We are a leisure brand that sells through electronics chains. The chains reopen prices every autumn, so the product must start at a competitive price and have room to get cheaper. We need a handle-free, self-balancing two-wheel board for teenagers and adults who ride short distances on pavements and in parks.

The rider steers and drives with the feet alone and can turn on the spot. The drive must end when the rider steps off. Riders also expect lights, a battery display, music from their phone and a key fob that switches the board on. It gets splashed, knocks against low kerbs and is carried up stairs by hand. Owners will not grease or adjust anything.

The board must take our existing charger, which gives 42 V and 2 A through a three-pole GX12 plug. We sell it as an 8-inch, 36 V, 500 W board, and those figures are fixed.

| Need | Target or limit |
|---|---|
| Yearly volume | 50,000 |
| Rider | 30 to 120 kg |
| Wheels | 8-inch class, tyre 200 x 50 mm |
| Supply and motor rating | 36 V, 500 W in total |
| Speed on the flat | at least 12 km/h |
| Ramp, heaviest rider | 10 degrees, 10 m long |
| Range on the flat | at least 10 km |
| Ground clearance, deck level | at least 30 mm |
| Size, width x length x height | at most 700 x 250 x 240 mm |
| Mass | at most 13 kg |
| Water and dust | IP54 |
| Electrical safety | UL 2272 |
| Price ex works | 95 euros, tooling paid separately |

---

## What the rider does to the board

The heaviest rider puts 120 x 9.81 = 1,177 N on the deck, or 589 N a foot. With the board's own 11 kg, each wheel carries 131 x 9.81 / 2 = 643 N. I double these for kerbs, and take 5 g for the parts inside.

On the 10 degree ramp the board needs 131 x 9.81 x sin 10° = 223 N, and I add 32 N of drag. At a wheel radius of 0.1 m that is 12.8 N m a wheel, and balancing needs more on top.

## Steering with the feet, driving without slack

| Choice | Taken | Rejected, and why |
|---|---|---|
| Steering | Two halves that twist about the wheel axis; each drives its own wheel by its own pitch | Rigid deck on load cells: the same lean by a 30 kg rider gives a quarter of the signal of a 120 kg rider |
| Drive | Direct-drive motor in each wheel | Inboard motor with an 8:1 reducer: only 2.1 N m at the motor for 17 at the wheel, but its backlash knocks at every torque reversal, and balancing reverses all the time |
| Frame | Two aluminium die castings | Welded steel trays: each needs a barrel, an axle saddle and 26 tapped seats added |
| Battery | One pack in one half, controller in the other | A pack in each half: a second protection board and still heavy leads between them |
| Tyre | Solid rubber | Air-filled: softer, but needs a valve and the owner's care |

## Motor inside an 8-inch wheel

The stator is 102 mm across and 26 mm long, with 27 teeth, inside 30 magnets at a 0.5 mm gap. Each motor gives 6.2 N m rated and 17 N m peak. At 390 rpm, 6.2 N m is 250 W. The peak takes 28 A at 0.6 N m an ampere, and the pack's 30 A sustain it up to about 5 km/h. That covers the ramp.

The wheel turns on a 6003 and a 6001 bearing, 52 mm apart between centres and equally far from the tyre's middle. Each carries about 320 N standing.

The axle is clamped up to 41 mm from the tyre's middle. There it is 16 mm across, with an 8 mm bore for the leads and a flat, which leaves a section modulus of about 333 mm³. 643 N x 41 mm / 333 mm³ = 79 MPa, or 158 when doubled. C45 steel yields at about 340. Fatigue at the clamp's edge is not in this sum and must be worked out.

Four M8 screws at 10 N m press the clamp plate on the flat with about 25 kN. The flat is 9.3 mm wide, so the plate starts to lift at about 25 kN x 4.7 mm = 117 N m, far above the motor's 17.

## A pivot that also carries the rider

The feet stand 113 mm inboard of the wheels, so the pivot sees 589 N x 113 mm = 67 N m, or 134 doubled. A tube of 29.94 mm with a 23 mm bore takes it. Even in its grease waist of 29.2 mm the stress stays below 134,000 / 1,503 = 89 MPa.

The tube runs directly in the bored frames. Each barrel has two lands about 20 mm long, with their centres 40 mm apart, so the standing load is 67 N m / 40 mm = 1.7 kN, or 2.8 MPa. That is low for greased steel in aluminium, so I leave out bushes, which saves money; the wear life is not shown.

The twist stops at 20 degrees each way, where an 8 mm pin meets the end of a slot. A foot's full load 75 mm off the axis gives 44 N m, so the pin at 23.2 mm radius takes 1.9 kN, or 38 MPa in shear. Bending governs: 1.9 kN x 5.6 mm / 50 mm³ = 213 MPa, or 426 doubled, so the soft ISO 2338 pin must become a hardened one.

Each frame is a tray 39 mm deep. I estimate 60 MPa in it with the heaviest rider standing, against a yield of 160. This is still to be tested.

## Knowing that someone stands there

Each footpad stands 3.5 mm above the deck and sinks 2 mm, so a flat sole works the switches without landing on the shell. Two flags under each pad break optical beams after 1 mm. I aim at 50 N a foot. The lightest rider gives 147 N. When the domes lift the pads again, the drive must end, which is still to be tested.

## Keeping the belly off the ground

Ten cells side by side would be 180 mm wide, and the tray has 165 inside. So the twenty cells lie in three layers of 7, 6 and 7, in a pack 135 mm wide and 57 mm high. The belly under it reaches 61 mm below the axle, which leaves 39 mm to the ground.

## Materials and processes at 50,000 a year

| Pieces | Material | Process, and what it asks |
|---|---|---|
| Frames, hubs, motor covers, stator carriers | Aluminium A380 | Die-cast with draft; seats and threads are cut afterwards |
| Pivot tube, axles | Steel C45 | Turned, then ground where bearings or barrels run |
| Back irons | Mild steel | Turned from tube |
| Thrust washers; heat plate | Copper; aluminium 5052 | Stamped, so flat |
| Axle clamps | Aluminium 6061 | Sawn from flat bar and drilled |
| Shells, sensor brackets, battery strap | ABS V0 | Injection moulded, even walls |
| Pad plates, dome rings | ABS | Injection moulded |
| Bands, caps, lenses | PC | Injection moulded |
| Tyres; footpads; domes and lead bushes | NR; EPDM; silicone | Compression moulded |
| Axle seals, thermal pads, Hall insulators | EPDM, silicone, PET | Die-cut from sheet |
| Circuit boards | FR4 | Etched and reflowed |

Both halves share one upper shell, and the wheels, axles and clamps are alike. Of the castings and shells, only the frames and lower shells differ from side to side.

Bought parts include the wound stators, magnets, bearings, pack, transistors, connectors, speaker, radio modules, retaining rings and screws.

## Twelve leads through a moving joint

The left motor's three phases and Hall lead, two battery leads, four sensor wires and two charge wires pass through the pivot's 23 mm bore. A sleeve just inside each end keeps them together. The joint turns only 20 degrees each way, so they need no slip ring. Each motor's leads leave through its axle, with a rubber bush at both ends.

For electrical safety the pack has its own protection board and fuse. The button, the charger and a 35 A overcurrent trip each shut the power transistors without the firmware.

The protection board cuts off at 2.8 V a cell, which is 28 V, or at 60 °C, and at speed that would throw the rider. So the controller acts first. At 34 V, with the drop under load added back, or at 50 °C, it tilts the deck back until the board stands, and it allows no new ride until the pack is charged or cool. At 34 V the 30 A peak over an assumed 0.15 ohm still leaves 34 - 4.5 = 29.5 V. That is only 1.5 V above the cut-off. If a cold, worn pack has 0.2 ohm or more, the controller must stop sooner or draw less.

For the temperature, a second thermistor in the pack has a two-wire lead to the left sensor board, which sends the reading on over its own four wires. The pivot thus needs no more leads. A broken lead counts as hot. The charge this holds back costs some range. How much, and the pack's resistance in the cold, are still to be tested.

## From pivot outward, lower shells last

1. Press in the stop pin; join the frames with tube, washers and rings.
2. Fit domes, pads and upper shells.
3. Lay each finished wheel's axle in its saddle from below and clamp it.
4. Fit sensor boards and controller, and feed the leads through the pivot.
5. Strap in the battery, plug up and close the lower shells.

For service, eight M4 screws release a lower shell and open the battery or the controller. For a wheel, the sensor bracket and the motor's plugs must come off too; then four M8 screws release it.

## Check against the brief

| Target | Verdict |
|---|---|
| 50,000 a year | Met in the choice of processes: moulds and dies for the shaped pieces, turning for tube and axles |
| Rider 30 to 120 kg | To be tested: frame strength and switch force are estimates; the stop pin must be hardened and the axle's fatigue worked out |
| 200 x 50 tyre; 36 V, 500 W | Met; 2 x 250 W |
| 12 km/h | Met: 390 rpm x 0.628 m = 14.7 km/h |
| 10 degree ramp | Met by calculation: 12.8 N m needed, 17 available; 10 m take 7 s at 5 km/h, and the pack gives its 30 A for 10 s |
| 10 km | To be tested: 158 Wh at 70% over an assumed 32 N of drag gives 12 km, less what the early stop holds back |
| Clearance 30 mm, level | Met: 39 mm; about 25 with a half pitched 20 degrees |
| 700 x 250 x 240 mm | Met: 633 x 226 x 214 |
| 13 kg | To be weighed: 11 kg is an estimate from boards of this kind; no carrying handle is drawn, so the waist must be tried as a grip |
| Charger, 42 V and 2 A | Met: three-pole GX12 socket for 5 A, in-line plug for 3 A |
| Lights, battery display, music, key fob | Met but for the fob: a bought one-button 433 MHz type, to be taught to the receiver and packed in the box, it is not in the model yet and must join the parts list |
| IP54 | Missed as drawn: the 2.5 mm drains admit the 1 mm probe of IP5X and need a baffle or fine mesh; then to be tested |
| UL 2272 | To be tested |
| 95 euros | Not costed; served by shared pieces, the plain pivot, one pack and solid tyres; quotes must settle this and the room for later price cuts |

Weak spots that stay open; the brand must still be asked about tyres, brakes and long climbs:

- The shells lap without a gasket. Wiper lips, axle seals and drains must do the rest.
- The pivot wears its aluminium barrels, and the frame must then be replaced. An endurance run must show how soon, or bushes go in.
- Solid tyres pass on every knock.
- The motors are the only brakes. If power fails, nothing holds the rider up.
- The controller sees only the pack's total voltage, so one worn cell can still cut the power before the controlled stop. The protection board must report each cell to it.
- At rated torque the heaviest rider climbs only about 4 degrees for long.

design.py (build123d, millimetres) builds the pieces and their assembly, and ends with product, the parts list, where each made piece names the folder of its shop programs. Its other words: bodies: what moves as one, the first standing still; joins: how the copies of a body hold; joints: a tree, each at 0 in the pose drawn; holds_by: the pair that keeps a setting, or hand, or load; stops: copies that meet at the end of a range; rolls: how it runs on the floor; cables: drawn only; order: each copy with the way it comes from, and how far; show: about six seconds of the product at work; along: threaded on before the wire is fixed; bends: pressed aside as the other moves; carries: the load of its use; yearly: how many are made in a year; spec: the ratings, loads, sizes and flows of such a product; drives: what moves each axis; tools: tool points with their payload; balances: it walks, flies, swims or balances. Part 1 of 3:

FILE: design.py
"""Self-balancing hoverboard on two 8-inch hub motors.

A half is drawn with x fore and aft, y outward from the waist and z up from the axle.
A wheel is drawn about z, outward from the middle of its tyre. The front is -x.
"""
import math
from functools import cache

from build123d import *


# Axes
TYRE_R, TYRE_W = 100, 50
WHEEL_Y = 278
TWIST, TWIST_STOP = 18, 20
SPOKE_TURN = 25

# Shells
WALL, DRAFT = 2.5, 1
WAIST_Y, SEAM_Z, DECK_Z = 1, 6, 37
FLANK = [(SEAM_Z, 50, 113, 160, 108), (24, 42, 107.5, 152, 97), (DECK_Z, 26, 94, 144, 76)]  # z, x at the waist, corner x and y, x at the fender
FLANK_END = 256
FLANK_WALL = [(1.02, 0), (0.8, 0.6), (0.3, 1)]  # how far each row moves in and down for 1 mm of wall
HULL = [(WAIST_Y, 38, 4, -35), (105, 77, 28, -55), (160, 92, 40, -61), (246, 94, 44, -56)]  # y, x of the bilge, x of the flat belly, z of the belly
HULL_END, BELOW_BELLY = 243.5, -66
DRAINS, DRAIN_D = [(34, HULL[2][0] + 4)], 2.5
END_WALL, FLANGE_GAP = 2, 0.4
LIP_H, LIP_T = 2.5, 1.2
FENDER_R, FENDER_Z = 109, 5
FENDER_IN, FENDER_OUT = 240.5, 313
FENDER_PROFILE = [(84, 236), (FENDER_R, 253), (FENDER_R, 296), (95, 316)]  # radius, y
ARCH_R, ARCH_Z, ARCH_FOOT = 73, 7.5, [(93, SEAM_Z), (68, 30)]
BAND_Y0, BAND_Y1, BAND_END_Z, BAND_T = 257, 292, 43, 2
CHANNEL_R = 105.5
BAND_SCREWS, BAND_SEAT_Z, BAND_SEAT_T = [(70, 263), (70, 286)], 81.5, 1.7
STRIP_W, STRIP_T, STRIP_END_Z, STRIP_LEAD_X = 8, 1.1, 58, 95
DUCT_W, DUCT_WALL, DUCT_EDGE = 4, 1.1, [(251, SEAM_Z), (255, 20), (259, 33), (263, 40), (264, 60)]  # y, z
SEAL_R, SEAL_Y, SEAL_T, SQUEEZE = 11.5, 240.6, 3, 0.4
WINDOW = [(27.5, 25, 2), (82.5, 143, 6), (66, 239, 3), (37, 239, 0), (4, 183, -4)]  # x, y, corner radius; below 0 it is the shell's
COVE_R, COVE_X = 1.4, 77
WELL_Z = 30.5
CAP_X, CAP_BEND_Y, CAP_TIP_Y, CAP_RIM = 18, 34, 63.5, 4.4
CAP_CROWN, CAP_AXIS_Z = [(26.8, 0), (27, 24), (25.8, 44), (23, 57), (20, 64.5)], 17  # radius, y
CAP_WALL, CAP_SEAT_Z, CAP_RIBS = 1.7, 33, (13, 26, 38, 49)
HOOK_Y, HOOK_W, BARB = 29, 8, 0.5
NOSE = [(30, 241.5, 39), (2, 207, 38), (35, 241.5, 36), (2.5, 188, 36)]
GILLS, GILL_PITCH, GILL_DEPTH = 6, 14, 1.2
GILL_TOP, GILL_FOOT = (42, 29), (66, 10)  # y, z
SLOTS, SLOT_PITCH = 5, 15
SLOT_TOP, SLOT_FOOT = (77, 1), (62, -14)
COLLAR_Y = 28
COLLAR_UP, COLLAR_DOWN = [(25, 9), (23, 14), (20, 19), (17, 24)], [(26, -3), (26, -10), (26, -17)]  # y of each rib's end, z
PORT_Y, PORT_Z, PORT_D, PORT_X, PORT_HOLE = 45, -7, 16, 55.5, 12.3
LAMP_Y, LAMP_L, LAMP_Z = 203, 64, -12
LAMP_LUGS, LAMP_SHELF = [(-16, -14), (-16, 14)], 2
LAMP_FACE = [(0.8, SEAM_Z - 0.1), (0.5, -1), (-2, -3), (-2.3, -7), (-5.8, LAMP_Z)]  # out from the seam, z
LAMP_BACK = -8.5

# Footpad
PAD_Z, PAD_FLOOR_Z, PAD_TOP_Z, PAD_GAP = 28, 31.5, 40.5, 0.4
PAD_STROKE, PAD_TRIP, FOOT_Y = 2, 1, 165
PAD_TERRACE = [(26.5, 27, 31), (80.5, 143, 31), (64.5, 238, 31), (39, 238, 31), (5.5, 180, 31), (4, 150, 31), (12, 85, 31), (28, 45, 33), (78.5, 144, 34), (63, 237, 34), (40, 237, 34), (8, 180, 34), (7.5, 150, 34), (15, 90, 34)]
PAD_CROWN = [(27, 50, 33), (78, 144, 33), (62.7, 236.8, 33), (40.5, 236.8, 33), (10.5, 180, 33), (11, 140, 33), (17, 92, 33)]
PAD_TREAD = [(21, 96), (75, 148), (60.5, 235.5), (42, 235.5), (14, 181), (15, 140)]
CHEVRONS = [((25, 108), (70, 151), (20, 182)), ((30, 132), (68, 168), (27.5, 196)), ((37, 157), (65, 184), (35.5, 211)), ((44, 181), (62, 199), (43.5, 227)), ((51, 205), (60, 214), (51, 230))]  # point and both ends
GROOVE_W, GROOVE_H = 2.2, 1.2
PAD_FLANGE, PAD_TABS, PAD_TAB_W = [(33.5, 33), (85, 142), (69, 238.6)], (55, 115, 160, 220), 10
PAD_WEB = [(10, 170), (44, 225), (44, PAD_FLANGE[-1][1])]
WIPER_Z, WIPER_T, WIPER_PRESS = 33.5, 0.8, 0.3
PAD_FEET, PAD_FOOT_R = [(27, 62), (71, 130)], 1.7
PLATE_PLAN, PLATE_Z, PLATE_T = [(48, 98), (73, 145), (60, 230)], 29.2, 2
GRID_PLAN, GRID_Z, GRID_T = [(25, 112), (68, 151), (57, 226), (44, 226), (21, 179), (21, 140)], 34.5, 1.5
GRID_RIBS = [((37, 115), (39, 197)), ((53, 130), (50, 197)), *(((15, y), (75, y)) for y in (141, 159, 178, 197, 217))]
PEGS, PEG_D, PEG_HEAD = [(12, 106), (43, 106), (62, 134), (12, 152), (22, 221)], 4, 1.2

# Frame
FLOOR_Z, TOP_Z, RIM_Z, FRAME_WALL, CAST_DRAFT = 20, 23, -16, 4.6, 1.5
TRAY = [(43, 56), (77, 100), (88, 128), (88, 238)]
NECK, NECK_POCKET = (27, 7), [(25.2, 15), (36.5, TRAY[0][1], 4)]
BULKHEAD_Y, CROSS_RIB_Y, KEEL_X, KEEL_END = TRAY[0][1], 176, 28, 78
PIVOT_D, PIVOT_BORE, PIVOT_PLAY = 30, 23, 0.06
GREASE_Y0, GREASE_Y1, GREASE_D, GREASE_RAMP = 22, 42, 29.2, 2
BARREL_R, BARREL_END, FLANGE_R, FLANGE_L = 19.5, 62, 30, 13
WASHER_D, WASHER_BORE, WASHER_T = 37, 30.3, 1.5
FLANGE_Y = WASHER_T / 2
POCKET_R0, POCKET_R1, POCKET_DEPTH = 18.7, 27.7, 9.5
PIN_D, PIN_L, PIN_R, PIN_DEPTH, PIN_PRESS = 8, 26, 23.2, 16, 0.03
STOP_RIB, STOP_SLOT = 10, PIN_D + 0.2
STOP_ARC = TWIST_STOP - math.degrees((STOP_SLOT - PIN_D) / 2 / PIN_R)
CLIP_T, CLIP_GROOVE, TUBE_END = 1.5, 28.6, 69
GROOVE_Y = BARREL_END + WASHER_T + 0.1
STOCK = 0.4
SADDLE_X, SADDLE_Y0, SADDLE_Z, SADDLE_RELIEF, AXLE_STOP_Y, AXLE_STOP_T = 11.6, 197, -3, 1.5, 190, 4
CLAMP_SCREWS, CLAMP_W, CLAMP_L, CLAMP_T = [(16, 205), (16, 229)], 48, 40, 12
TRIGGER, TRIGGER_R, TRIGGER_Z, RING_SCREW_R, RING_T = (48, 208), 14, 2, 19.5, 3
RING_ANGLES = (90, 210, 330)
SHELL_SCREWS, EAR_R, EAR_SEATS, SHELL_SCREW_L = [(35, 24), (61.5, 72), (84, 206)], 6.6, (19.5, 17.5, 19.5), 13
EAR_BLEND = [(2, 5.8), (-2.5, 9.5), (-6.5, 21), (-8, 21)]  # out from the middle ear, and along its wall
HULL_SCREWS, HULL_SEAT_Z = [(40, 68), (80, 128), (81.5, 177.5), (81.5, 233)], RIM_Z - WALL
BRACKET_SCREWS, BRACKET_X, BRACKET_Y0, BRACKET_Y1, BRACKET_Z = [(80, 191), (80, 220.5)], 66, 185, 232, -27
STRAP_SCREWS, STRAP_X, STRAP_Y0, STRAP_Y1, STRAP_Z = [(80, 143), (80, 163)], 68, 137, 169, -41
FOOT_T, STRAP_T = 2.5, 3
HEAT_SCREWS, HEAT_Z, HEAT_T, HEAT_CORNER = [(36, 86.5), (76.5, 160)], 17, 3, 2
HEAT_PLAN = [(43, 80), (74, 116), (74, 138), (82, 142), (82, 172)]
TAPS = {3: (0.5, 2.5), 4: (0.7, 3.3), 8: (1.25, 6.8)}  # pitch, drill

# Wheel
RIM_R, RIM_Z0, RIM_Z1, FACE_Z = 70, 20.5, 23.5, 38
HUB_FACE = [(44, FACE_Z), (57.5, 31.5), (59.5, 29.5), (62, 22.5), (63.5, 22.5), (64, RIM_Z1)]
BOSS_R, RECESS, DOME_R, DOME_Z = 13.5, 3, 230, 36.3
LOOPS = 5
LOOP_EYE = [(-0.6, 16.8, 1.2), (43.5, 27, 1.8), (32.5, 37.8, 18), (8, 41.8)]  # x, y, corner radius
LOOP_EDGE = [(10.5, 47.8), (10, 44.3), (33.5, 42, 22), (53, 22, 3.5), (5, 13.6), (10.2, 10.7), (41.7, 10.9), (66, 13.5), (55, 43)]
LOOP_R = 57.3
DRUM_R, DRUM_Z = 62, -24
COVER_SCREWS, COVER_SCREW_R, COVER_T, DRUM_RIB_R = 6, 61.5, 4, 4.3
IRON_D, IRON_BORE, IRON_Z0, IRON_Z1, IRON_PRESS = 115, 108.6, -13, 15, 0.08
IRON_LIP, MAGNET_GAP = 106.6, 0.06  # the gap is in degrees
COVER_TAP, SPIGOT_PLAY, BEARING_PRESS, JOURNAL_PLAY, END_PLAY = 10, 0.08, 0.02, 0.012, 0.2
POLES, TEETH, STATOR_R, AIR_GAP = 30, 27, 51, 0.5
STACK_Z0, STACK_Z1, STATOR_BORE, COIL_END = -12, 14, 60, 5
HUB_BEARING, HUB_BEARING_Z = (12, 28, 8), 22  # 6001: bore, outside, width
COVER_BEARING, COVER_BEARING_Z = (17, 35, 10), -31  # 6003
AXLE_D, AXLE_FLAT, AXLE_BORE, AXLE_Z0, BORE_END = 16, 6.5, 8, AXLE_STOP_Y - WHEEL_Y, -9
FLAT_START, FLAT_END, RUN_OUT_R = SADDLE_Y0 - 0.3 - WHEEL_Y, SADDLE_Y0 + CLAMP_L + 0.5 - WHEEL_Y, 5
CARRIER_R, CARRIER_Z = 32, -16
COLLAR_D, SEAT_D, SEAT_Z, NECK_D, SEAT_PRESS, STATOR_PRESS = 21, 18, -6, 15, 0.04, 0.09
BUSH_D, BUSH_L, BUSH_BORE, BUSH_FLANGE_R, EXIT_Z, EXIT_FLOOR = 10, 6.5, 7.4, 5.9, -13, 1
TYRE_SIDE = [(RIM_R + 0.3, 23), (74, 24), (74.5, TYRE_W / 2), (76, TYRE_W / 2), (76.5, 24.4), (81, 24.6), (86, 24)]  # radius, half width
TYRE_BEAD = [(83.4, 24.3), (83.8, 24.9), (85, 24.8), (85.4, 24.1)]
TYRE_SHOULDER, TREADS, TREAD_DEPTH = (95, 17), 40, 2.2
WAVE, WAVE_W = [(98.7, 5), (97.5, 10)], 6  # floor radius and inner edge at the two turns of the wavy groove
TYRE_STRETCH = 0.6
TYRE_CORES, TYRE_CORE_R, TYRE_CORE_D, TYRE_CORE_Z = 30, 79, 11, 6  # the solid tyre is cored from inboard so that it cures

# Electrics
PCB_T = 1.6
FOAM_T, FOAM_Y = 2, (118, 162)  # as squeezed
PACK_X, PACK_Y0, PACK_Y1, PACK_TOP, PACK_Z = 67.5, 105, 175, FLOOR_Z - FOAM_T, STRAP_Z + FOAM_T  # 7 + 6 + 7 cells in holders, lying along y
BMS_PLAN, BMS_Z = [(35, 84), (55, 107)], -28
MAIN_PLAN, MAIN_POSTS, POST_D, POST_L = [(20, 83), (59, 122), (59, 172)], [(15, 89), (40, 167)], 4.2, 10
MAIN_Z = HEAT_Z - POST_L
FET_ROW = [*((52, 130 + 12 * k, 0) for k in range(4)), (47.2, 120, -45), (38.7, 111.5, -45)]  # middle lead, and the way the tab points
FET_HOLE, FET_PITCH, FET_TAB, THERMAL_T, BUSH_T = 16, 2.54, 1.3, 0.3, 0.8
SENSOR_W, SENSOR_L, SENSOR_Z, SENSOR_SCREWS = 120, 46, -31, [(28, 190), (28, 226)]
INDICATOR_W, INDICATOR_L, INDICATOR_Y, INDICATOR_SCREWS = 26, 36, 35, [(-8, 21), (8, 49)]
LAMP_BOARD_L, LAMP_BOARD_H = 63, 14
HALL_R0, HALL_R1, HALL_SPAN, HALL_ANGLE = 36, 53, 100, 12.5 * 360 / TEETH
HALL_TAB_X, HALL_TAB_W, INSULATOR_T = 21.5, 19, 0.5
HALL_SLOTS, HALL_BODY, HALL_PITCH, NOTCH_L = [k * 3 * 360 / TEETH for k in (-1, 0, 1)], (1.6, 4.1, 3), 1.27, 5  # TO-92S
HALL_SENSOR_R, HALL_Z = STATOR_R - 0.1 - HALL_BODY[0] / 2, STACK_Z0 - COIL_END - INSULATOR_T
SPEAKER_Y, SPEAKER_R, SPEAKER_Z, SPEAKER_EAR = 135, 25, -49, 30
MODULE_X, MODULE_Y, MODULE_Z, MODULE_PITCH = 50, 146, -38, 28

THERMAL_PLAN = [(54, 172), (54, 123), (36.4, 106.4), (49.7, 93.1), (72.8, 116.2), (72.8, 172)]
GATE_L, GATE_W, GATE_H, GATE_SLOT, GATE_BEAM, GATE_PINS = 13.6, 6.2, 10.5, 5, 8, [(5, 1.27), (5, -1.27)]
DOME_FLOOR_Z, DOME_PRELOAD, FLAG_D = -7, 0.3, 3.8
FLAG_Z = SENSOR_Z + GATE_BEAM + PAD_TRIP + DOME_PRELOAD
LEAD_Z, UNDER_PACK_Z, UNDER_STRAP_Z, BULLET_L, PLUG_Y = -20, PACK_Z - 5.5, STRAP_Z - 10, 20, 106
FINE_WIRE, LOOP_Y = 0.8, 92
SLEEVE_D, SLEEVE_T, SLEEVE_L = 19.6, 0.6, 24  # as shrunk on the harness

# Where leads meet the boards, in plan
PHASE_PADS = [(45.5, 160), (45.5, 136), (38.3, 120.4)]
PORTS = {"battery +": (5, 90), "battery -": (-5, 90), "right Hall": (26, 167.5), "left Hall": (-26, 167.5), "right link": (8.5, 167.5), "left link": (-8.5, 167.5)}
PORTS |= {"remote": (-19, 159), "audio": (-8, 159), "button": (17, 127), "charge": (-17, 127)}
SENSOR_PORTS = {"link": (0, -17), "indicator": (15, -17), "strip": (-15, -17), "lamp": (0, 17), "pack": (40, -17)}
INDICATOR_PORT, LAMP_PORT, HALL_PORT = (4, -13), (0, 3.5), (HALL_TAB_X + 2.5, 0)

ON_BASE = (Align.CENTER, Align.CENTER, Align.MIN)


def tan(angle):
    return math.tan(math.radians(angle))


def polar(radius, angle, centre=(0, 0)):
    return centre[0] + radius * math.cos(math.radians(angle)), centre[1] + radius * math.sin(math.radians(angle))


def both(half):
    """A whole outline from its half on +x."""
    return [*half, *((-x, *rest) for x, *rest in reversed(half) if x)]


def pairs(places):
    """Each place and its mirror image, fore and aft."""
    return [(side * x, *rest) for x, *rest in places for side in (1, -1)]


def oblong(x0, x1, y0, y1):
    return [(x0, y0), (x1, y0), (x1, y1), (x0, y1)]


def inset(outline, by):
    """The outline with every side moved inward."""
    sides = list(zip(outline, [*outline[1:], outline[0]]))
    way = math.copysign(1, sum(a[0] * b[1] - a[1] * b[0] for a, b in sides))
    normals = [Vector(a[1] - b[1], b[0] - a[0]).normalized() * way for a, b in sides]
    moves = [(m + n) * (by / (1 + m.dot(n))) for m, n in zip([normals[-1], *normals], normals)]
    return [(x + move.X, y + move.Y) for (x, y), move in zip(outline, moves)]


def drafted(outline, z0, z1, draft=DRAFT):
    """An extrusion that has the outline at z0 and narrows toward z1; a corner's third number is its radius."""
    foot = [Vector(x, y, z0) for x, y, *_ in outline]
    head = [Vector(x, y, z1) for x, y in inset([corner[:2] for corner in outline], abs(z1 - z0) * tan(draft))]
    sides = [(foot[k - 1], foot[k], head[k], head[k - 1]) for k in range(len(foot))]
    solid = Solid(Shell([Face(Wire.make_polygon(corners)) for corners in (foot, head, *sides)]))
    for corner, a, b in zip(outline, foot, head):
        if len(corner) > 2:
            solid = solid.fillet(corner[2], [min(solid.edges(), key=lambda edge: (edge.center() - (a + b) / 2).length)])
    return solid


def bullet(more, y0, z0, z1, draft=DRAFT):
    """The round-nosed plan of the centre cap, grown by more, extruded with draft."""
    sections = []
    for z, grown in ((z0, more), (z1, more - abs(z1 - z0) * tan(draft))):
        x, y = CAP_X + grown, y0 + more - grown
        nose = Edge.make_ellipse(x, CAP_TIP_Y - CAP_BEND_Y + grown, Plane((0, CAP_BEND_Y, z)), 0, 180)
        sections.append(Wire([nose, *Wire.make_polygon([(-x, CAP_BEND_Y, z), (-x, y, z), (x, y, z), (x, CAP_BEND_Y, z)], close=False).edges()]))
    return Solid.make_loft(sections, ruled=True)


def post(radius, z0, z1, draft=DRAFT):
    """A round boss or core pin that has the radius at z0 and narrows toward z1."""
    base, height = Plane((0, 0, z0), z_dir=(0, 0, z1 - z0)), abs(z1 - z0)
    return Solid.make_cone(radius, radius - height * tan(draft), height, base) if draft else Solid.make_cylinder(radius, height, base)


def rib(start, end, width, z0, z1, draft=DRAFT):
    """A straight rib that has the width at z0."""
    across = Vector(start[1] - end[1], end[0] - start[0]).normalized() * (width / 2)
    return drafted([(x + s * across.X, y + s * across.Y) for (x, y), s in ((start, 1), (start, -1), (end, -1), (end, 1))], z0, z1, draft)


def turned(profile):
    """A solid of revolution about z from (radius, z) corners."""
    return Solid.revolve(Face(Wire.make_polygon([(r, 0, z) for r, z in profile])), 360, Axis.Z)


def along_y(z=0, x=0):
    """Lays what is drawn about z along y."""
    return Pos(x, 0, z) * Rot(-90, 0, 0)


def drilled(diameter, z0, z1):
    """A blind hole from z0 up to z1, with the drill's point."""
    return turned([(0, z0), (diameter / 2, z0), (diameter / 2, z1), (0, z1 + diameter / 2 * tan(20))])


def tapped(size, depth):
    """A blind tapped hole from z = 0 upward, with its countersink and the drill's run-out."""
    pitch, drill = TAPS[size]
    floor = depth + 3 * pitch
    return turned([(0, 0), (size / 2 + 0.3, 0), (size / 2, 0.3), (size / 2, depth), (drill / 2, depth), (drill / 2, floor), (0, floor + drill / 2 * tan(20))])


def seam_x(y):
    """Half the body's length at the seam."""
    _, waist, corner, corner_y, end = FLANK[0]
    if y < corner_y:
        return waist + (corner - waist) * (y - WAIST_Y) / (corner_y - WAIST_Y)
    return corner + (end - corner) * (y - corner_y) / (FLANK_END - corner_y)


def seam(y0, y1):
    return both([(seam_x(y), y) for y in (y0, FLANK[0][3], y1)])


def louvre(skin, start, end, up):
    """A step along a line (y, z) on the flank, open toward the half of the mould that forms it."""
    sections = []
    for k in range(4):
        y, z = (a + (b - a) * k / 3 for a, b in zip(start, end))
        x = max(point.X for point, _ in skin.find_intersection_points(Axis((0, y, z), (1, 0, 0)))) - GILL_DEPTH
        sections.append(Wire.make_polygon([(x, y, z), (x + 5, y, z + 0.3 * up), (x + 5, y, z + 8 * up), (x - 0.3, y, z + 8 * up)]))
    step = Solid.make_loft(sections)
    return [step, step.mirror(Plane.YZ)]


def lamp_place(front):
    """The lamp's own axes: x out of the front flank, y along the seam."""
    slant = math.degrees(math.atan2(seam_x(LAMP_Y) - seam_x(LAMP_Y + 1), 1))
    return Pos(front * seam_x(LAMP_Y), LAMP_Y) * Rot(0, 0, slant if front > 0 else 180 - slant)


# ---------------------------------------------------------------- skin


@cache
def deck_body(wall=0):
    """The faceted top of a half, or what lies one wall inside it."""
    sections = []
    for (z, waist, corner, corner_y, end), (side, drop) in zip(FLANK, FLANK_WALL):
        start = waist - (corner - waist) * 3 / corner_y
        half = [(start - 1.09 * side * wall, WAIST_Y - 3), (corner - 1.03 * side * wall, corner_y), (end - side * wall, FLANK_END)]
        sections.append(Wire.make_polygon([(x, y, z - drop * wall) for x, y in both(half)]))
    return Solid.make_loft(sections)


@cache
def fender_body(wall=0):
    """The arch over the wheel, or what lies one wall inside it."""
    with BuildPart() as fender:
        with BuildSketch(Plane.XY.offset(FENDER_Z)) as profile:
            Polygon(*inset([(0, 230), (FENDER_PROFILE[0][0], 230), *FENDER_PROFILE, (FENDER_PROFILE[-1][0], 322), (0, 322)], wall), align=None)
            Polygon(*oblong(0, 10, 234, 318), align=None)
            fillet(profile.vertices().group_by(Axis.X)[-1], 3.5 - wall)
        revolve(axis=Axis((0, 0, FENDER_Z), (0, -1, 0)), revolution_arc=180)
        add(drafted(oblong(-130, 130, FENDER_IN + wall, FENDER_OUT - wall), SEAM_Z, 120), mode=Mode.INTERSECT)
    return fender.part


def crown_ring(r0, r1, y0, y1, z, flare=0):
    """A strip of the fender's crown above z, wider by flare at its outer radius."""
    ring = turned([(r0, y0 + flare), (r1, y0), (r1, y1), (r0, y1 - flare)]).moved(along_y(FENDER_Z))
    return ring & drafted(oblong(-130, 130, 230, 330), z, 130, 0)


def wheel_arch():
    """The opening in the fender's outer wall."""
    with BuildPart() as arch:
        with BuildSketch(Plane.XZ.offset(-FENDER_OUT + 12)):
            with Locations((0, ARCH_Z)):
                Circle(ARCH_R)
            Polygon(*both([(ARCH_FOOT[0][0], 0), *ARCH_FOOT]), align=None)
        extrude(amount=-60)
    return arch.part


def pad_window(more, z0, z1, draft):
    """The opening for the footpad, grown by more."""
    corners = both(WINDOW)
    outline = [(*at, abs(radius + more)) if radius else at for at, (*_, radius) in zip(inset([corner[:2] for corner in corners], -more), corners)]
    return drafted(outline, z0, z1, draft) - bullet(CAP_RIM - more, 0, z0, z1, -draft)


def band_channel():
    """The band's channel."""
    seats = [post(2.8, BAND_SEAT_Z, 95, -DRAFT).moved(Pos(place)) for place in pairs(BAND_SCREWS)]
    hole = drafted(oblong(STRIP_LEAD_X - 1.3, STRIP_LEAD_X + 1.3, BAND_Y0 + 0.8, BAND_Y0 + 4.4), BAND_END_Z - 2, 60, -0.6)
    return [crown_ring(CHANNEL_R, FENDER_R + 1, BAND_Y0 - 0.4, BAND_Y1 + 0.4, BAND_END_Z - 0.2, 0.7), *seats, hole]


def strip_duct():
    """Two ribs and an end wall hide the light strip's lead from the tyre, between the channel and the splash wall"""
    half, y0, y1 = DUCT_W / 2, FENDER_IN + 1.9, DUCT_EDGE[-1][0]
    with BuildPart() as duct:
        with BuildSketch(Plane.YZ):
            Polygon((y0, SEAM_Z), *DUCT_EDGE, (y0, DUCT_EDGE[-1][1]), align=None)
        extrude(amount=10, both=True)
        add(drafted(oblong(-half - DUCT_WALL, half + DUCT_WALL, y0 - 1, y1 + 1), SEAM_Z, 61, -0.55), mode=Mode.INTERSECT)
        add(drafted(oblong(-half, half, y0 - 2, y1 - 1.8), SEAM_Z, 61, 0.55), mode=Mode.SUBTRACT)
    return duct.part.moved(Pos(STRIP_LEAD_X, 0)) & fender_body(WALL / 2).fuse(deck_body(WALL / 2))


def seam_rebate():
    return drafted(inset(seam(2.4, 241.5), 1.3), SEAM_Z, SEAM_Z + LIP_H + 0.2, 12)


def cap_windows():
    """The indicator's light and the cap's hooks pass here."""
    outlines = [(16, 5), (16, 17)], [(CAP_X + 0.2, HOOK_Y - 4.5), (CAP_X + 0.2, HOOK_Y + 4.5), (14, 45)]
    return [drafted(both(outline), WELL_Z, CAP_SEAT_Z + 0.5, -DRAFT) for outline in outlines]


def shell_screws():
    """Where the heads of the upper shell's screws bear in the frame's ears."""
    return pairs([(x, y, seat) for (x, y), seat in zip(SHELL_SCREWS, EAR_SEATS)])


@cache
def make_upper_shell():
    skin = deck_body()
    with BuildPart() as shell:
        add(skin)
        add(drafted(oblong(-130, 130, WAIST_Y, 270), SEAM_Z, 50), mode=Mode.INTERSECT)
        add(fender_body())
        ConvexPolyhedron(pairs(NOSE))
        with BuildSketch(Plane.YZ):
            foot = FENDER_IN + (DECK_Z + COVE_R - SEAM_Z) * tan(DRAFT) + 0.05
            Polygon(*oblong(foot - COVE_R, foot + 1, DECK_Z - 0.5, DECK_Z + COVE_R - 0.1), align=None)
            with Locations((foot - COVE_R - 0.1, DECK_Z + COVE_R + 0.05)):
                Circle(COVE_R + 0.1, mode=Mode.SUBTRACT)
        extrude(amount=COVE_X, both=True)

        # Rooms on both sides of the fender's splash wall
        add(deck_body(WALL) & drafted(oblong(-130, 130, WAIST_Y + END_WALL, FENDER_IN + 0.6), SEAM_Z, 50, 0.7), mode=Mode.SUBTRACT)
        add(deck_body(WALL) & drafted(oblong(-130, 130, FENDER_IN + WALL, 270), SEAM_Z, 50), mode=Mode.SUBTRACT)
        add(fender_body(WALL), mode=Mode.SUBTRACT)
        add(wheel_arch(), mode=Mode.SUBTRACT)

        # Channel for the band, with its screw seats
        add(crown_ring(CHANNEL_R - 2.2, FENDER_R - 1.5, BAND_Y0 - 2, BAND_Y1 + 2, BAND_END_Z - 2.2, 0.8))
        for x, y in pairs(BAND_SCREWS):
            add(post(4.6, BAND_SEAT_Z - BAND_SEAT_T, 92, -DRAFT).moved(Pos(x, y)) & post(CHANNEL_R, 250, 300, 0).moved(along_y(FENDER_Z)))
        add(strip_duct())
        add(band_channel(), mode=Mode.SUBTRACT)
        with Locations(*pairs(BAND_SCREWS)):
            add([post(2.4, BAND_SEAT_Z - BAND_SEAT_T, 70, -DRAFT), post(1.25, 75, 85, 0)], mode=Mode.SUBTRACT)

        # Well round the pad, seat of the cap, bosses
        add(drafted(both([(0, 3.2), (20, 3.2), (20, 22.5), (28.7, 22.5), (84.6, 142.7), (67.8, 241.4), (35.8, 241.4), (2.9, 185)]), DECK_Z - 1, WELL_Z))
        add(drafted(oblong(-20, 20, 1.8, 4), DECK_Z - 3, WELL_Z, 0))
        for x, y, seat in shell_screws():
            add(post(3.8, TOP_Z, 34.6, -DRAFT).moved(Pos(x, y)) & deck_body(WALL / 2))
            add(post(1.4, TOP_Z, seat + SHELL_SCREW_L + 1.5, 0).moved(Pos(x, y)), mode=Mode.SUBTRACT)
        add([pad_window(0, WELL_Z, 42, -DRAFT), bullet(0.3, -4, CAP_SEAT_Z, 46, -DRAFT)], mode=Mode.SUBTRACT)
        add(cap_windows(), mode=Mode.SUBTRACT)
        with Locations(*INDICATOR_SCREWS):
            add(post(2.6, CAP_SEAT_Z, 36.5))
            add(post(0.85, WELL_Z, 37, 0), mode=Mode.SUBTRACT)

        # Openings in the end walls, rebate for the lower shell's lip
        add(post(FLANGE_R + FLANGE_GAP, 0, 16, 0).moved(along_y()), mode=Mode.SUBTRACT)
        with Locations((0, FENDER_IN + 1.5)):
            add([drafted(oblong(-SEAL_R, SEAL_R, -3, 3), SEAM_Z, SEAL_R), drafted(oblong(STRIP_LEAD_X - 1.6, STRIP_LEAD_X + 1.6, -3, 3), SEAM_Z, SEAM_Z + 2.6, 3)], mode=Mode.SUBTRACT)
        add(seam_rebate(), mode=Mode.SUBTRACT)

        # Gills and the ribbed collar
        lines = [((GILL_TOP[0] + k * GILL_PITCH, GILL_TOP[1]), (GILL_FOOT[0] + k * GILL_PITCH, GILL_FOOT[1] + 1)) for k in range(GILLS)]
        lines += [((4, z + 2), (y, z + 2)) for y, z in COLLAR_UP]
        add([step for line in lines for step in louvre(skin, *line, 1)], mode=Mode.SUBTRACT)
        add([drafted(oblong(x, x + 30, COLLAR_Y - 0.5, COLLAR_Y + 0.5), SEAM_Z + 4, 40, -0.6) - deck_body(0.6) for x in (46, -76)], mode=Mode.SUBTRACT)
    return shell.part


@cache
def make_fender_band():
    with BuildPart() as band:
        add(crown_ring(FENDER_R - BAND_T, FENDER_R, BAND_Y0, BAND_Y1, BAND_END_Z, 0.1))
        for x, y in pairs(BAND_SCREWS):
            add(post(2.4, BAND_SEAT_Z, 92, -DRAFT).moved(Pos(x, y)) & post(FENDER_R - 1, 250, 300, 0).moved(along_y(FENDER_Z)))
        with Locations(*pairs(BAND_SCREWS)):
            add(post(0.9, BAND_SEAT_Z, 86.7, 0), mode=Mode.SUBTRACT)
    return band.part


def cap_body(wall=0):
    """The dome over the indicator, or what lies one wall inside it."""
    with BuildPart() as dome:
        with BuildSketch(Plane.XY.offset(CAP_AXIS_Z)):
            with BuildLine():
                crown = Spline(*[(r - wall, y) for r, y in CAP_CROWN])
                Polyline(crown @ 1, (0, CAP_CROWN[-1][1]), (0, 0), crown @ 0)
            make_face()
        revolve(axis=Axis((0, 0, CAP_AXIS_Z), (0, -1, 0)), revolution_arc=180)
        add(bullet(-wall, WAIST_Y + 0.4 + wall, CAP_SEAT_Z, 50), mode=Mode.INTERSECT)
    return dome.part


@cache
def make_centre_cap():
    with BuildPart() as cap:
        add(cap_body())
        add(cap_body(CAP_WALL), mode=Mode.SUBTRACT)
        for y in CAP_RIBS:
            top = max(point.Z for point, _ in cap_body().find_intersection_points(Axis((0, y, 0), (0, 0, 1))))
            add(turned([(30, y), (32, y - 4), (32, y + 2.5)]).moved(along_y(top - 30.7)), mode=Mode.SUBTRACT)
        hook = [(-CAP_WALL, CAP_SEAT_Z), (0, CAP_SEAT_Z), (0, WELL_Z - 0.1), (0.2 + BARB, WELL_Z - 0.1), (0.2 + BARB, WELL_Z - 0.6), (-0.3, WELL_Z - 2.4), (-CAP_WALL + 0.2, WELL_Z - 2.4)]
        with BuildSketch(Plane.XZ.offset(-HOOK_Y)):
            Polygon(*[(CAP_X + x, z) for x, z in hook], align=None)
            mirror(about=Plane.YZ)
        extrude(amount=HOOK_W / 2, both=True)
    return cap.part


def grid_plan(side, more=0):
    """The outline of the plate's grid under one tread, grown by more."""
    return inset([(side * x, y) for x, y in GRID_PLAN], -more)


@cache
def make_footpad():
    """Its treads stand higher above the deck than it sinks, so that a flat sole works the switches and bears on the frame."""
    crown = PAD_CROWN + [(x, y, PAD_TOP_Z) for x, y in PAD_TREAD]
    with BuildPart() as pad:
        add(pad_window(-PAD_GAP, PAD_Z, PAD_FLOOR_Z, 0))

        # Tabs and a web between its wings catch under the shell
        flange = drafted(both(PAD_FLANGE), PAD_Z, WELL_Z, 2)
        add([flange & rib((side * 25, y), (side * 90, y), PAD_TAB_W, PAD_Z, WELL_Z) for y in PAD_TABS for side in (1, -1)])
        add(drafted(both(PAD_WEB), PAD_Z, WELL_Z))
        for side in (1, -1):
            for corners in (PAD_TERRACE, crown):
                add(ConvexPolyhedron([(side * x, y, z) for x, y, z in corners], mode=Mode.PRIVATE) & pad_window(-PAD_GAP - 0.3, PAD_Z, PAD_TOP_Z + 2, 0))
        with BuildSketch(Plane.XY.offset(PAD_TOP_Z - GROOVE_H)):
            for point, *ends in CHEVRONS:
                for end in ends:
                    middle = [(a + b) / 2 for a, b in zip(point, end)]
                    SlotCenterPoint(middle, end, GROOVE_W)
            mirror(about=Plane.YZ)
        extrude(amount=2, mode=Mode.SUBTRACT)

        # A lip wipes the shell's well over the whole stroke; four feet lift the pad back, with open air between them
        add(pad_window(WIPER_PRESS, WIPER_Z, PAD_FLOOR_Z - 0.8, 16) - pad_window(WIPER_PRESS - WIPER_T, WIPER_Z, PAD_FLOOR_Z - 0.8, 16))
        with Locations(*pairs(PAD_FEET)):
            add(post(PAD_FOOT_R, PAD_Z, TOP_Z - SQUEEZE, 4))

        # Barbed pegs hold the plate in its pocket
        add([drafted(inset(both(PLATE_PLAN), -0.3), PLATE_Z, PAD_Z, -3), *(drafted(grid_plan(side, 0.3), PLATE_Z, GRID_Z) for side in (1, -1))], mode=Mode.SUBTRACT)
        radius, under = PEG_D / 2, PLATE_Z - PLATE_T
        with Locations(*pairs(PEGS)):
            add(turned([(0, PLATE_Z), (radius, PLATE_Z), (radius, under), (radius + BARB, under), (radius + BARB, under - 0.3), (radius - 0.5, under - PEG_HEAD), (0, under - PEG_HEAD)]))
    return pad.part


@cache
def hull_body(wall=0):
    """The rounded belly of a half, or what lies one wall inside it."""
    sections = []
    for y, bilge, flat, z in HULL:
        curves = [[(side * (seam_x(y) - 1.33 * wall), y, SEAM_Z), (side * (bilge - 0.8 * wall), y, z + wall), (side * flat, y, z + wall)] for side in (1, -1)]
        lines = [Edge.make_line(curves[0][k], curves[1][k]) for k in (0, 2)]
        sections.append(Wire([lines[0], Edge.make_bezier(*curves[1]), lines[1], Edge.make_bezier(*curves[0])]))
    ends = drafted(oblong(-130, 130, WAIST_Y + 0.05 + 0.8 * wall, HULL_END - 0.9 * wall), SEAM_Z, -70)
    return Solid.make_loft(sections, ruled=True) & ends


def port_recess(front):
    """The round opening in the rear flank, and its panel hole."""
    bore = turned([(0, PORT_X - 4), (PORT_HOLE / 2 - 0.1, PORT_X - 4), (PORT_HOLE / 2 + 0.05, PORT_X), (PORT_D / 2, PORT_X), (PORT_D / 2 + 0.6, PORT_X + 20), (0, PORT_X + 20)])
    return bore.moved(Pos(0, PORT_Y, PORT_Z) * Rot(0, -90 * front, 0))


def lamp_notch(front):
    return drafted(oblong(-14, 5, -LAMP_L / 2, LAMP_L / 2), LAMP_Z, 12, -0.6).moved(lamp_place(front))


def hull_notches():
    """The pivot and the axle pass the end walls here."""
    ends = (FLANGE_R + FLANGE_GAP, -40, 4.5), (SEAL_R, 239, 290)
    return [solid for radius, y0, y1 in ends for solid in (post(radius, y0, y1, 0).moved(along_y()), drafted(oblong(-radius, radius, y0, y1), 0, 12, -DRAFT))]


def hull_well():
    return post(4.5, HULL_SEAT_Z, BELOW_BELLY, -DRAFT)


def speaker_slots():
    return [rib((x, SPEAKER_Y - reach), (x, SPEAKER_Y + reach), 1.8, SPEAKER_Z - 2, BELOW_BELLY, -2) for x, reach in pairs([(2.5, 18), (7.5, 16.5), (12.5, 13), (17.5, 6)])]


def drains():
    """What water gets in leaves at the lowest line of the belly"""
    return [post(DRAIN_D / 2, HULL[2][3] + WALL + 1, BELOW_BELLY, -2).moved(Pos(place)) for place in pairs(DRAINS)]


def module_screws(x):
    return [(x, MODULE_Y + side * MODULE_PITCH / 2) for side in (1, -1)]


def lower_shell(front, audio):
    skin, within = hull_body(), hull_body(WALL / 2)
    with BuildPart() as shell:
        add(skin)
        add(drafted(inset(seam(2.9, 241), 1.5), SEAM_Z, SEAM_Z + LIP_H, 12))
        add(hull_body(WALL), mode=Mode.SUBTRACT)
        add(drafted(inset(seam(-4, 250), 1.5 + LIP_T + 0.3), SEAM_Z, 12, 0), mode=Mode.SUBTRACT)

        # Screw wells, bosses and the port's panel rise from the belly
        posts = [post(6.3, RIM_Z, BELOW_BELLY, -DRAFT).moved(Pos(x, y)) for x, y in pairs(HULL_SCREWS)]
        pilots = [post(1.15, LAMP_Z, LAMP_Z - 8.5, 0).moved(lamp_place(front) * Pos(lug)) for lug in LAMP_LUGS]
        posts += [post(3.2, LAMP_Z, -50, -DRAFT).moved(lamp_place(front) * Pos(lug)) for lug in LAMP_LUGS]
        panel = Plane((-front * (PORT_X - 2), PORT_Y, PORT_Z), x_dir=(0, 1, 0), z_dir=(-front, 0, 0))
        with BuildSketch(panel, mode=Mode.PRIVATE) as boss:
            Circle(PORT_D / 2 + 2.3)
            Polygon(*[(u, -front * v) for u, v in both([(PORT_D / 2 + 2.3, 0), (PORT_D / 2 + 2.8, -20)])], align=None)
        posts.append(Solid.extrude(boss.sketch.face(), panel.z_dir * 20))
        if audio:
            for place, z in [*((p, SPEAKER_Z) for p in pairs([(SPEAKER_EAR, SPEAKER_Y)])), *((p, MODULE_Z) for x in (MODULE_X, -MODULE_X) for p in module_screws(x))]:
                posts.append(post(3, z, BELOW_BELLY, -DRAFT).moved(Pos(place)))
                pilots.append(post(1.15, z, z - 7.4, 0).moved(Pos(place)))
            posts.append(turned([(SPEAKER_R - 2.5, SPEAKER_Z), (SPEAKER_R - 1, SPEAKER_Z), (SPEAKER_R - 0.7, BELOW_BELLY), (SPEAKER_R - 2.8, BELOW_BELLY)]).moved(Pos(0, SPEAKER_Y)))
            pilots += speaker_slots()
        add([solid & within for solid in posts])
        add(pilots + drains(), mode=Mode.SUBTRACT)
        with Locations(*pairs(HULL_SCREWS)):
            add([hull_well(), post(2.3, RIM_Z, HULL_SEAT_Z, 0)], mode=Mode.SUBTRACT)
        add([port_recess(front), lamp_notch(front)], mode=Mode.SUBTRACT)
        add(hull_notches(), mode=Mode.SUBTRACT)

        # Slanted slots and the ribbed collar
        lines = [((SLOT_FOOT[0] + k * SLOT_PITCH, SLOT_FOOT[1]), (SLOT_TOP[0] + k * SLOT_PITCH, SLOT_TOP[1])) for k in range(SLOTS)]
        lines += [((4, z), (y, z)) for y, z in COLLAR_DOWN]
        add([step for line in lines for step in louvre(skin, *line, -1)], mode=Mode.SUBTRACT)
        add(drafted(oblong(-80, 80, COLLAR_Y - 0.6, COLLAR_Y + 0.6), SEAM_Z - 1, -50, -0.6) - hull_body(0.6), mode=Mode.SUBTRACT)
    return shell.part


@cache
def make_right_lower_shell():
    return lower_shell(front=-1, audio=True)


@cache
def make_left_lower_shell():
    return lower_shell(front=1, audio=False)


@cache
def make_lamp_lens():
    reach, shelf = LAMP_L / 2 - 0.2, LAMP_Z + LAMP_SHELF
    with BuildPart() as lens:
        with BuildSketch(Plane.XZ):
            Polygon(*LAMP_FACE, (-12, LAMP_Z), (-12, shelf), (LAMP_BACK, shelf), (LAMP_BACK + 0.15, LAMP_FACE[0][1]), align=None)
        extrude(amount=reach, both=True)
        add(drafted(oblong(-30, 10, -reach, reach), LAMP_FACE[0][1], LAMP_Z, 0.6), mode=Mode.INTERSECT)
        with BuildSketch(Plane.XZ, mode=Mode.PRIVATE) as room:
            Polygon((-1.6, 7), (-1.9, 0.2), (-4.2, -1.8), (-4.5, -6), (-7.2, shelf), (-13, shelf), (-13, 7), align=None)
        add(extrude(room.sketch, reach, both=True, mode=Mode.PRIVATE) & drafted(oblong(-30, 10, 2.2 - reach, reach - 2.2), shelf, 8, -0.6), mode=Mode.SUBTRACT)
        with BuildSketch(Plane.XY.offset(LAMP_Z)):
            for x, y in LAMP_LUGS:
                SlotCenterPoint((x + 2, y), (x, y), 7.5)
            with Locations(*LAMP_LUGS):
                Circle(1.6, mode=Mode.SUBTRACT)
        extrude(amount=LAMP_SHELF)
    return lens.part


# ---------------------------------------------------------------- wheel


def cover_screws():
    return [polar(COVER_SCREW_R, 360 * k / COVER_SCREWS) for k in range(COVER_SCREWS)]


def drum_ribs():
    """They take the cover's screws and key the tyre."""
    return [post(DRUM_RIB_R, RIM_Z0, DRUM_Z - STOCK, 0.5).moved(Pos(place)) for place in cover_screws()]


@cache
def hub_casting():
    """The hub as it leaves the die, with stock on its seats."""
    _, outside, width = HUB_BEARING
    seat, iron, end = outside / 2 - STOCK, IRON_D / 2 - STOCK, DRUM_Z - STOCK
    inside = [(DRUM_R - 0.6, end), (iron, end), (iron - 0.6, IRON_Z1 - STOCK), (55.8, IRON_Z1 - STOCK), (55.4, 26.2), (37, 30.3), (18.5, 32.4), (18, HUB_BEARING_Z), (seat, HUB_BEARING_Z)]
    inside += [(seat - 0.3, HUB_BEARING_Z + width - STOCK), (11.5, HUB_BEARING_Z + width - STOCK), (11.2, 34), (0, 34)]
    with BuildPart() as hub:
        with BuildSketch(Plane.XZ):
            Polygon((0, FACE_Z), *HUB_FACE, (RIM_R + STOCK - 0.15, RIM_Z1), (RIM_R + STOCK, RIM_Z0), (DRUM_R, RIM_Z0), *inside, align=None)
        revolve(axis=Axis.Z)
        add(drum_ribs())

        # Five swept loops stand between sunk fields
        above_floor = post(LOOP_R, FACE_Z + 1, 25, 3) - Solid.make_sphere(DOME_R).moved(Pos(0, 0, DOME_Z - DOME_R) * Rot(0, 90, 0))
        fields = [drafted(outline, FACE_Z + 0.5, 26, 3) & above_floor for outline in (LOOP_EYE, LOOP_EDGE)]
        with PolarLocations(0, LOOPS):
            add(fields, mode=Mode.SUBTRACT)
            add([rib((18 + 3.6 * k, 21 + 0.85 * k), (15.5 + 3 * k, 26 + 1.5 * k), 2.2, FACE_Z - RECESS - 3.5, FACE_Z - RECESS + 0.9 - 0.2 * k, 5) for k in range(5)])
        add(turned([(0, FACE_Z - 0.7), (10.2, FACE_Z - 0.7), (10.5, FACE_Z + 0.5), (BOSS_R - 0.5, FACE_Z + 0.5), (BOSS_R, FACE_Z - RECESS), (0, FACE_Z - RECESS)]))
        add(post(10.25, FACE_Z - 0.7, FACE_Z + 1, -14), mode=Mode.SUBTRACT)
    return hub.part


@cache
def make_hub():
    seat, width = (HUB_BEARING[1] - BEARING_PRESS) / 2, HUB_BEARING[2]
    with BuildPart() as hub:
        add(hub_casting())
        add(turned([(0, DRUM_Z - 1), (RIM_R, DRUM_Z - 1), (RIM_R, DRUM_Z), (IRON_D / 2 + 0.5, DRUM_Z), (IRON_D / 2, DRUM_Z + 0.5), (IRON_D / 2, IRON_Z1), (0, IRON_Z1)]), mode=Mode.SUBTRACT)
        add(turned([(0, HUB_BEARING_Z), (seat + 0.5, HUB_BEARING_Z), (seat, HUB_BEARING_Z + 0.5), (seat, HUB_BEARING_Z + width), (0, HUB_BEARING_Z + width)]), mode=Mode.SUBTRACT)
        add(turned([(RIM_R, RIM_Z0), (RIM_R + 1, RIM_Z0), (RIM_R + 1, RIM_Z1), (RIM_R - 0.4, RIM_Z1), (RIM_R, RIM_Z1 - 0.4)]), mode=Mode.SUBTRACT)
        with Locations((0, 0, DRUM_Z)), PolarLocations(COVER_SCREW_R, COVER_SCREWS):
            add(tapped(4, COVER_TAP), mode=Mode.SUBTRACT)
    return hub.part


def tyre_cores():
    return [post(TYRE_CORE_D / 2, -TYRE_W / 2, TYRE_CORE_Z).moved(Pos(polar(TYRE_CORE_R, 360 * k / TYRE_CORES))) for k in range(TYRE_CORES)]


@cache
def make_tyre():
    flank = [(RIM_R + 0.3, RIM_Z0), *TYRE_SIDE[:-1], *TYRE_BEAD, TYRE_SIDE[-1]]
    with BuildPart() as tyre:
        with BuildSketch(Plane.XZ):
            with BuildLine():
                Polyline(*reversed([(DRUM_R - 0.6 - TYRE_STRETCH, DRUM_Z), (RIM_R + 0.3, DRUM_Z), *[(r, -z) for r, z in TYRE_SIDE[4:]]]), (DRUM_R - TYRE_STRETCH, RIM_Z0), *flank)
                edge, half = TYRE_SIDE[-1]
                Spline((edge, half), TYRE_SHOULDER, (TYRE_R, 0), (TYRE_SHOULDER[0], -TYRE_SHOULDER[1]), (edge, -half))
            make_face()
            Polygon((TYRE_R - 1.1, -0.9), (TYRE_R + 1, -1.4), (TYRE_R + 1, 1.4), (TYRE_R - 1.1, 0.9), align=None, mode=Mode.SUBTRACT)
        revolve(axis=Axis.Z)
        add(drum_ribs() + tyre_cores(), mode=Mode.SUBTRACT)

        # Shoulder grooves, long and short in turn
        grooves = []
        for side in (1, -1):
            for k, start in enumerate((4, 10)):
                floor = [(TYRE_R - TREAD_DEPTH - 1.5 * k, start), (TYRE_SHOULDER[0] - TREAD_DEPTH, TYRE_SHOULDER[1] - 0.5), (88, 21.5), (87.5, 27), (103, 27), (103, start)]
                groove = Solid.extrude(Face(Wire.make_polygon([(r, -1.5, side * z) for r, z in floor])), (0, 3, 0))
                grooves.append(groove.rotate(Axis.Z, 360 / TREADS * (k + (side < 0) / 2)))
        with PolarLocations(0, TREADS // 2):
            add(grooves, mode=Mode.SUBTRACT)

        # A wavy groove on each side joins their inner ends; its floor runs out into the shoulder, so that it leaves the mould
        for side in (1, -1):
            sections = []
            for k, (r, z) in enumerate([*WAVE, WAVE[0]]):
                section = Wire.make_polygon([(r + out, 0, side * (z + across)) for out, across in ((0, 0), (-0.1, WAVE_W), (5, WAVE_W), (5, -1))])
                sections.append(section.rotate(Axis.Z, 360 / TREADS * (k + (side < 0) / 2)))
            with PolarLocations(0, TREADS // 2):
                add(Solid.make_loft(sections, ruled=True), mode=Mode.SUBTRACT)
    return tyre.part


@cache
def cover_casting():
    """The motor cover as it leaves the die, with stock on its seats."""
    _, outside, width = COVER_BEARING
    back, seat, spigot, top = DRUM_Z - COVER_T, outside / 2 - STOCK, IRON_D / 2 + STOCK, COVER_BEARING_Z + width
    with BuildPart() as cover:
        with BuildSketch(Plane.XZ):
            outer = [(13, COVER_BEARING_Z - 2), (21, COVER_BEARING_Z - 2), (21.6, back + 1), (52, back + 1), (55, back), (RIM_R + STOCK - 0.2, back), (RIM_R + STOCK, DRUM_Z + STOCK)]
            inner = [(spigot, DRUM_Z + STOCK), (spigot - 0.15, top), (54.7, top), (54.4, DRUM_Z), (21.6, DRUM_Z), (21.3, top), (seat, top), (seat - 0.3, COVER_BEARING_Z + STOCK), (13.15, COVER_BEARING_Z + STOCK)]
            Polygon(*outer, *inner, align=None)
        revolve(axis=Axis.Z)
        with PolarLocations(0, COVER_SCREWS):
            add(rib((20, 0), (55.5, 0), 2.6, DRUM_Z, DRUM_Z + 1.2, 3))
    return cover.part

@cache
def make_motor_cover():
    top, seat, spigot = COVER_BEARING_Z + COVER_BEARING[2], (COVER_BEARING[1] - BEARING_PRESS) / 2, (IRON_D - SPIGOT_PLAY) / 2
    with BuildPart() as cover:
        add(cover_casting())
        add(turned([(spigot, DRUM_Z), (RIM_R, DRUM_Z), (RIM_R, DRUM_Z - COVER_T), (RIM_R + 1, DRUM_Z - COVER_T), (RIM_R + 1, top), (spigot - 0.5, top), (spigot, top - 0.5)]), mode=Mode.SUBTRACT)
        add(turned([(0, COVER_BEARING_Z), (seat, COVER_BEARING_Z), (seat, top - 0.5), (seat + 0.5, top), (0, top)]), mode=Mode.SUBTRACT)
        with Locations(Plane((0, 0, DRUM_Z - COVER_T), z_dir=(0, 0, -1))), PolarLocations(COVER_SCREW_R, COVER_SCREWS):
            CounterSinkHole(2.25, 4.5, COVER_T + 1, counter_sink_angle=90)
    return cover.part


@cache
def make_back_iron():
    """Its outside is knurled, so that it keeps its grip in the warm hub. The magnets are pushed in up to its lip."""
    outside, bore = (IRON_D + IRON_PRESS) / 2, IRON_BORE / 2
    with BuildPart() as ring:
        with BuildSketch(Plane.XZ):
            inner = [(IRON_LIP / 2, IRON_Z1), (IRON_LIP / 2, STACK_Z1), (bore, STACK_Z1), (bore, IRON_Z0 + 0.5), (bore + 0.5, IRON_Z0)]
            Polygon(*inner, (outside, IRON_Z0), (outside, IRON_Z1 - 0.5), (outside - 0.5, IRON_Z1), align=None)
        revolve(axis=Axis.Z)
    return ring.part


@cache
def make_magnet():
    """Thirty of them fill the ring, so they space themselves."""
    with BuildPart() as magnet:
        with BuildSketch(Plane.XZ) as section:
            Polygon(*oblong(STATOR_R + AIR_GAP, IRON_BORE / 2 - 0.03, STACK_Z0, STACK_Z1), align=None)
            chamfer(section.vertices().group_by(Axis.X)[-1], 0.3)
        revolve(axis=Axis.Z, revolution_arc=360 / POLES - MAGNET_GAP)
    return magnet.part


@cache
def make_stator_core():
    with BuildPart() as core:
        with BuildSketch(Plane.XY.offset(STACK_Z0)):
            Circle(35)
            with PolarLocations(0, TEETH):
                Polygon((34, -2.3), (48.2, -2.3), (49.4, -4.8), (52, -4.8), (52, 4.8), (49.4, 4.8), (48.2, 2.3), (34, 2.3), align=None)
            Circle(STATOR_R, mode=Mode.INTERSECT)
            Circle(STATOR_BORE / 2, mode=Mode.SUBTRACT)
        extrude(amount=STACK_Z1 - STACK_Z0)

        # Notches in the tooth tips bed the Hall sensors at the air gap
        with BuildSketch(Plane.XY.offset(STACK_Z0)):
            with Locations(*[Rot(0, 0, HALL_ANGLE + angle) * Pos(HALL_SENSOR_R + 1, 0) for angle in HALL_SLOTS]):
                Rectangle(HALL_BODY[0] + 2, HALL_BODY[1] + 0.1)
        extrude(amount=NOTCH_L, mode=Mode.SUBTRACT)
    return core.part


@cache
def make_winding():
    with BuildPart() as coil:
        with BuildSketch(Plane.YZ.offset(36.5)):
            with Locations((0, (STACK_Z0 + STACK_Z1) / 2)):
                RectangleRounded(8.2, STACK_Z1 - STACK_Z0 + 2 * COIL_END, 2.8)
                Rectangle(4.6, STACK_Z1 - STACK_Z0, mode=Mode.SUBTRACT)
        extrude(amount=11.3)
    with BuildPart() as winding:
        add(turned(oblong(33.5, 37.5, STACK_Z0 - 4, STACK_Z0 - 1)))  # the wires from coil to coil
        with PolarLocations(0, TEETH):
            add(coil.part)
    return winding.part


@cache
def carrier_casting():
    """The stator carrier as it leaves the die; it parts at the top of its flange."""
    rim, bore, shoulder = STATOR_BORE / 2, SEAT_D / 2 - STOCK, STACK_Z0 + STOCK
    with BuildPart() as carrier:
        with BuildSketch(Plane.XZ):
            below = [(bore, SEAT_Z - STOCK), (13.2, SEAT_Z - STOCK), (13.6, 2), (26.4, 2), (27.1, CARRIER_Z), (CARRIER_R + STOCK - 0.2, CARRIER_Z), (CARRIER_R + STOCK, shoulder)]
            above = [(rim + 0.8, shoulder), (rim + 0.3, STACK_Z1), (26.9, STACK_Z1), (26.4, 5.5), (13.6, 5.5), (13.2, STACK_Z1), (bore - 0.5, STACK_Z1)]
            Polygon(*below, *above, align=None)
        revolve(axis=Axis.Z)
        with PolarLocations(20, 6):
            add(post(5.3, 5.5, 2, 3), mode=Mode.SUBTRACT)
    return carrier.part


@cache
def make_stator_carrier():
    rim, bore = (STATOR_BORE + STATOR_PRESS) / 2, SEAT_D / 2
    with BuildPart() as carrier:
        add(carrier_casting())
        add(turned([(rim, STACK_Z0), (CARRIER_R, STACK_Z0), (CARRIER_R, CARRIER_Z), (40, CARRIER_Z), (40, STACK_Z1), (rim - 0.5, STACK_Z1), (rim, STACK_Z1 - 0.5)]), mode=Mode.SUBTRACT)
        add(turned([(0, SEAT_Z - 1), (15, SEAT_Z - 1), (15, SEAT_Z), (bore + 0.6, SEAT_Z), (bore, SEAT_Z + 0.6), (bore, STACK_Z1), (0, STACK_Z1)]), mode=Mode.SUBTRACT)
    return carrier.part


def axle_steps():
    """Diameter, start and end of each step, from the clamped end. The bearings' inner rings stand still under the load, and slide on (g6)."""
    diameters = AXLE_D, COVER_BEARING[0] - JOURNAL_PLAY, COLLAR_D, SEAT_D + SEAT_PRESS, NECK_D, HUB_BEARING[0] - JOURNAL_PLAY
    ends = AXLE_Z0, COVER_BEARING_Z - 2, COVER_BEARING_Z + COVER_BEARING[2], SEAT_Z, STACK_Z1, HUB_BEARING_Z - END_PLAY, HUB_BEARING_Z + HUB_BEARING[2]
    return list(zip(diameters, ends, ends[1:]))


@cache
def make_axle():
    """The seat of the stator carrier is knurled; the leads run through the bore, with a bush at each end.

    Its end butts on a rib of the frame, and the shoulder of its flat catches behind the clamp. Toward the wheel, where it bends most, the flat runs out in a radius.
    """
    steps = axle_steps()
    with BuildPart() as axle:
        with BuildSketch(Plane.XZ) as profile:
            Polygon((0, steps[0][1]), *[(d / 2, z) for d, *ends in steps for z in ends], (0, steps[-1][2]), align=None)
            lead_ins = [(d / 2, z0) for d, z0, z1 in steps[:2]] + [(d / 2, z1) for d, z0, z1 in steps[3::2]]
            chamfer([v for v in profile.vertices() if any(math.dist((v.X, v.Y), corner) < 0.01 for corner in lead_ins)], 0.4)
        revolve(axis=Axis.Z)
        add([drilled(AXLE_BORE, AXLE_Z0, BORE_END), drilled(BUSH_D, AXLE_Z0, AXLE_Z0 + BUSH_L)], mode=Mode.SUBTRACT)
        with BuildSketch(Plane.YZ) as flat_cut:
            Polygon(*oblong(AXLE_FLAT, AXLE_FLAT + 2 * RUN_OUT_R, FLAT_START, FLAT_END + RUN_OUT_R), align=None)
            fillet(flat_cut.vertices().group_by(Axis.Y)[-1].sort_by(Axis.X)[0], RUN_OUT_R)
        extrude(amount=AXLE_D, both=True, mode=Mode.SUBTRACT)
        add(drilled(BUSH_D, -COLLAR_D, -EXIT_FLOOR).moved(Pos(0, 0, EXIT_Z) * Rot(90, 0, 0)), mode=Mode.SUBTRACT)
    return axle.part


@cache
def make_lead_bush():
    radius, bore = (BUSH_D + SQUEEZE) / 2, BUSH_BORE / 2
    with BuildPart() as bush:
        with BuildSketch(Plane.XZ):
            Polygon((bore + 0.5, -1.5), (BUSH_FLANGE_R - 0.1, -1.5), (BUSH_FLANGE_R, 0), (radius, 0), (radius - 0.05, BUSH_L - 0.6), (radius - 0.5, BUSH_L), (bore + 0.6, BUSH_L), (bore + 0.1, BUSH_L - 1.5), (bore, -0.8), align=None)
        revolve(axis=Axis.Z)
    return bush.part


@cache
def make_axle_seal():
    """It is stretched on the axle, between frame and motor cover, and squeezed in the notches of both shells."""
    radius = SEAL_R + SQUEEZE
    with BuildPart() as seal:
        with BuildSketch():
            Circle(radius)
            Polygon(*oblong(-radius, radius, -radius, 0), align=None)
            Circle(AXLE_D / 2 - SQUEEZE, mode=Mode.SUBTRACT)
        extrude(amount=SEAL_T)
    return seal.part


def bearing_ring(bearing, inner):
    bore, outside, width = bearing
    race = bore + 0.32 * (outside - bore)
    with BuildPart() as ring:
        with BuildSketch():
            Circle((race if inner else outside) / 2)
            Circle((bore if inner else race + 0.3) / 2, mode=Mode.SUBTRACT)
        extrude(amount=width)
        if not inner:
            chamfer(ring.edges().filter_by(GeomType.CIRCLE).sort_by(SortBy.RADIUS)[-2:], 0.3)
    return ring.part


# ---------------------------------------------------------------- frame and pivot


def ring_screws():
    return pairs([polar(RING_SCREW_R, angle, TRIGGER) for angle in RING_ANGLES])
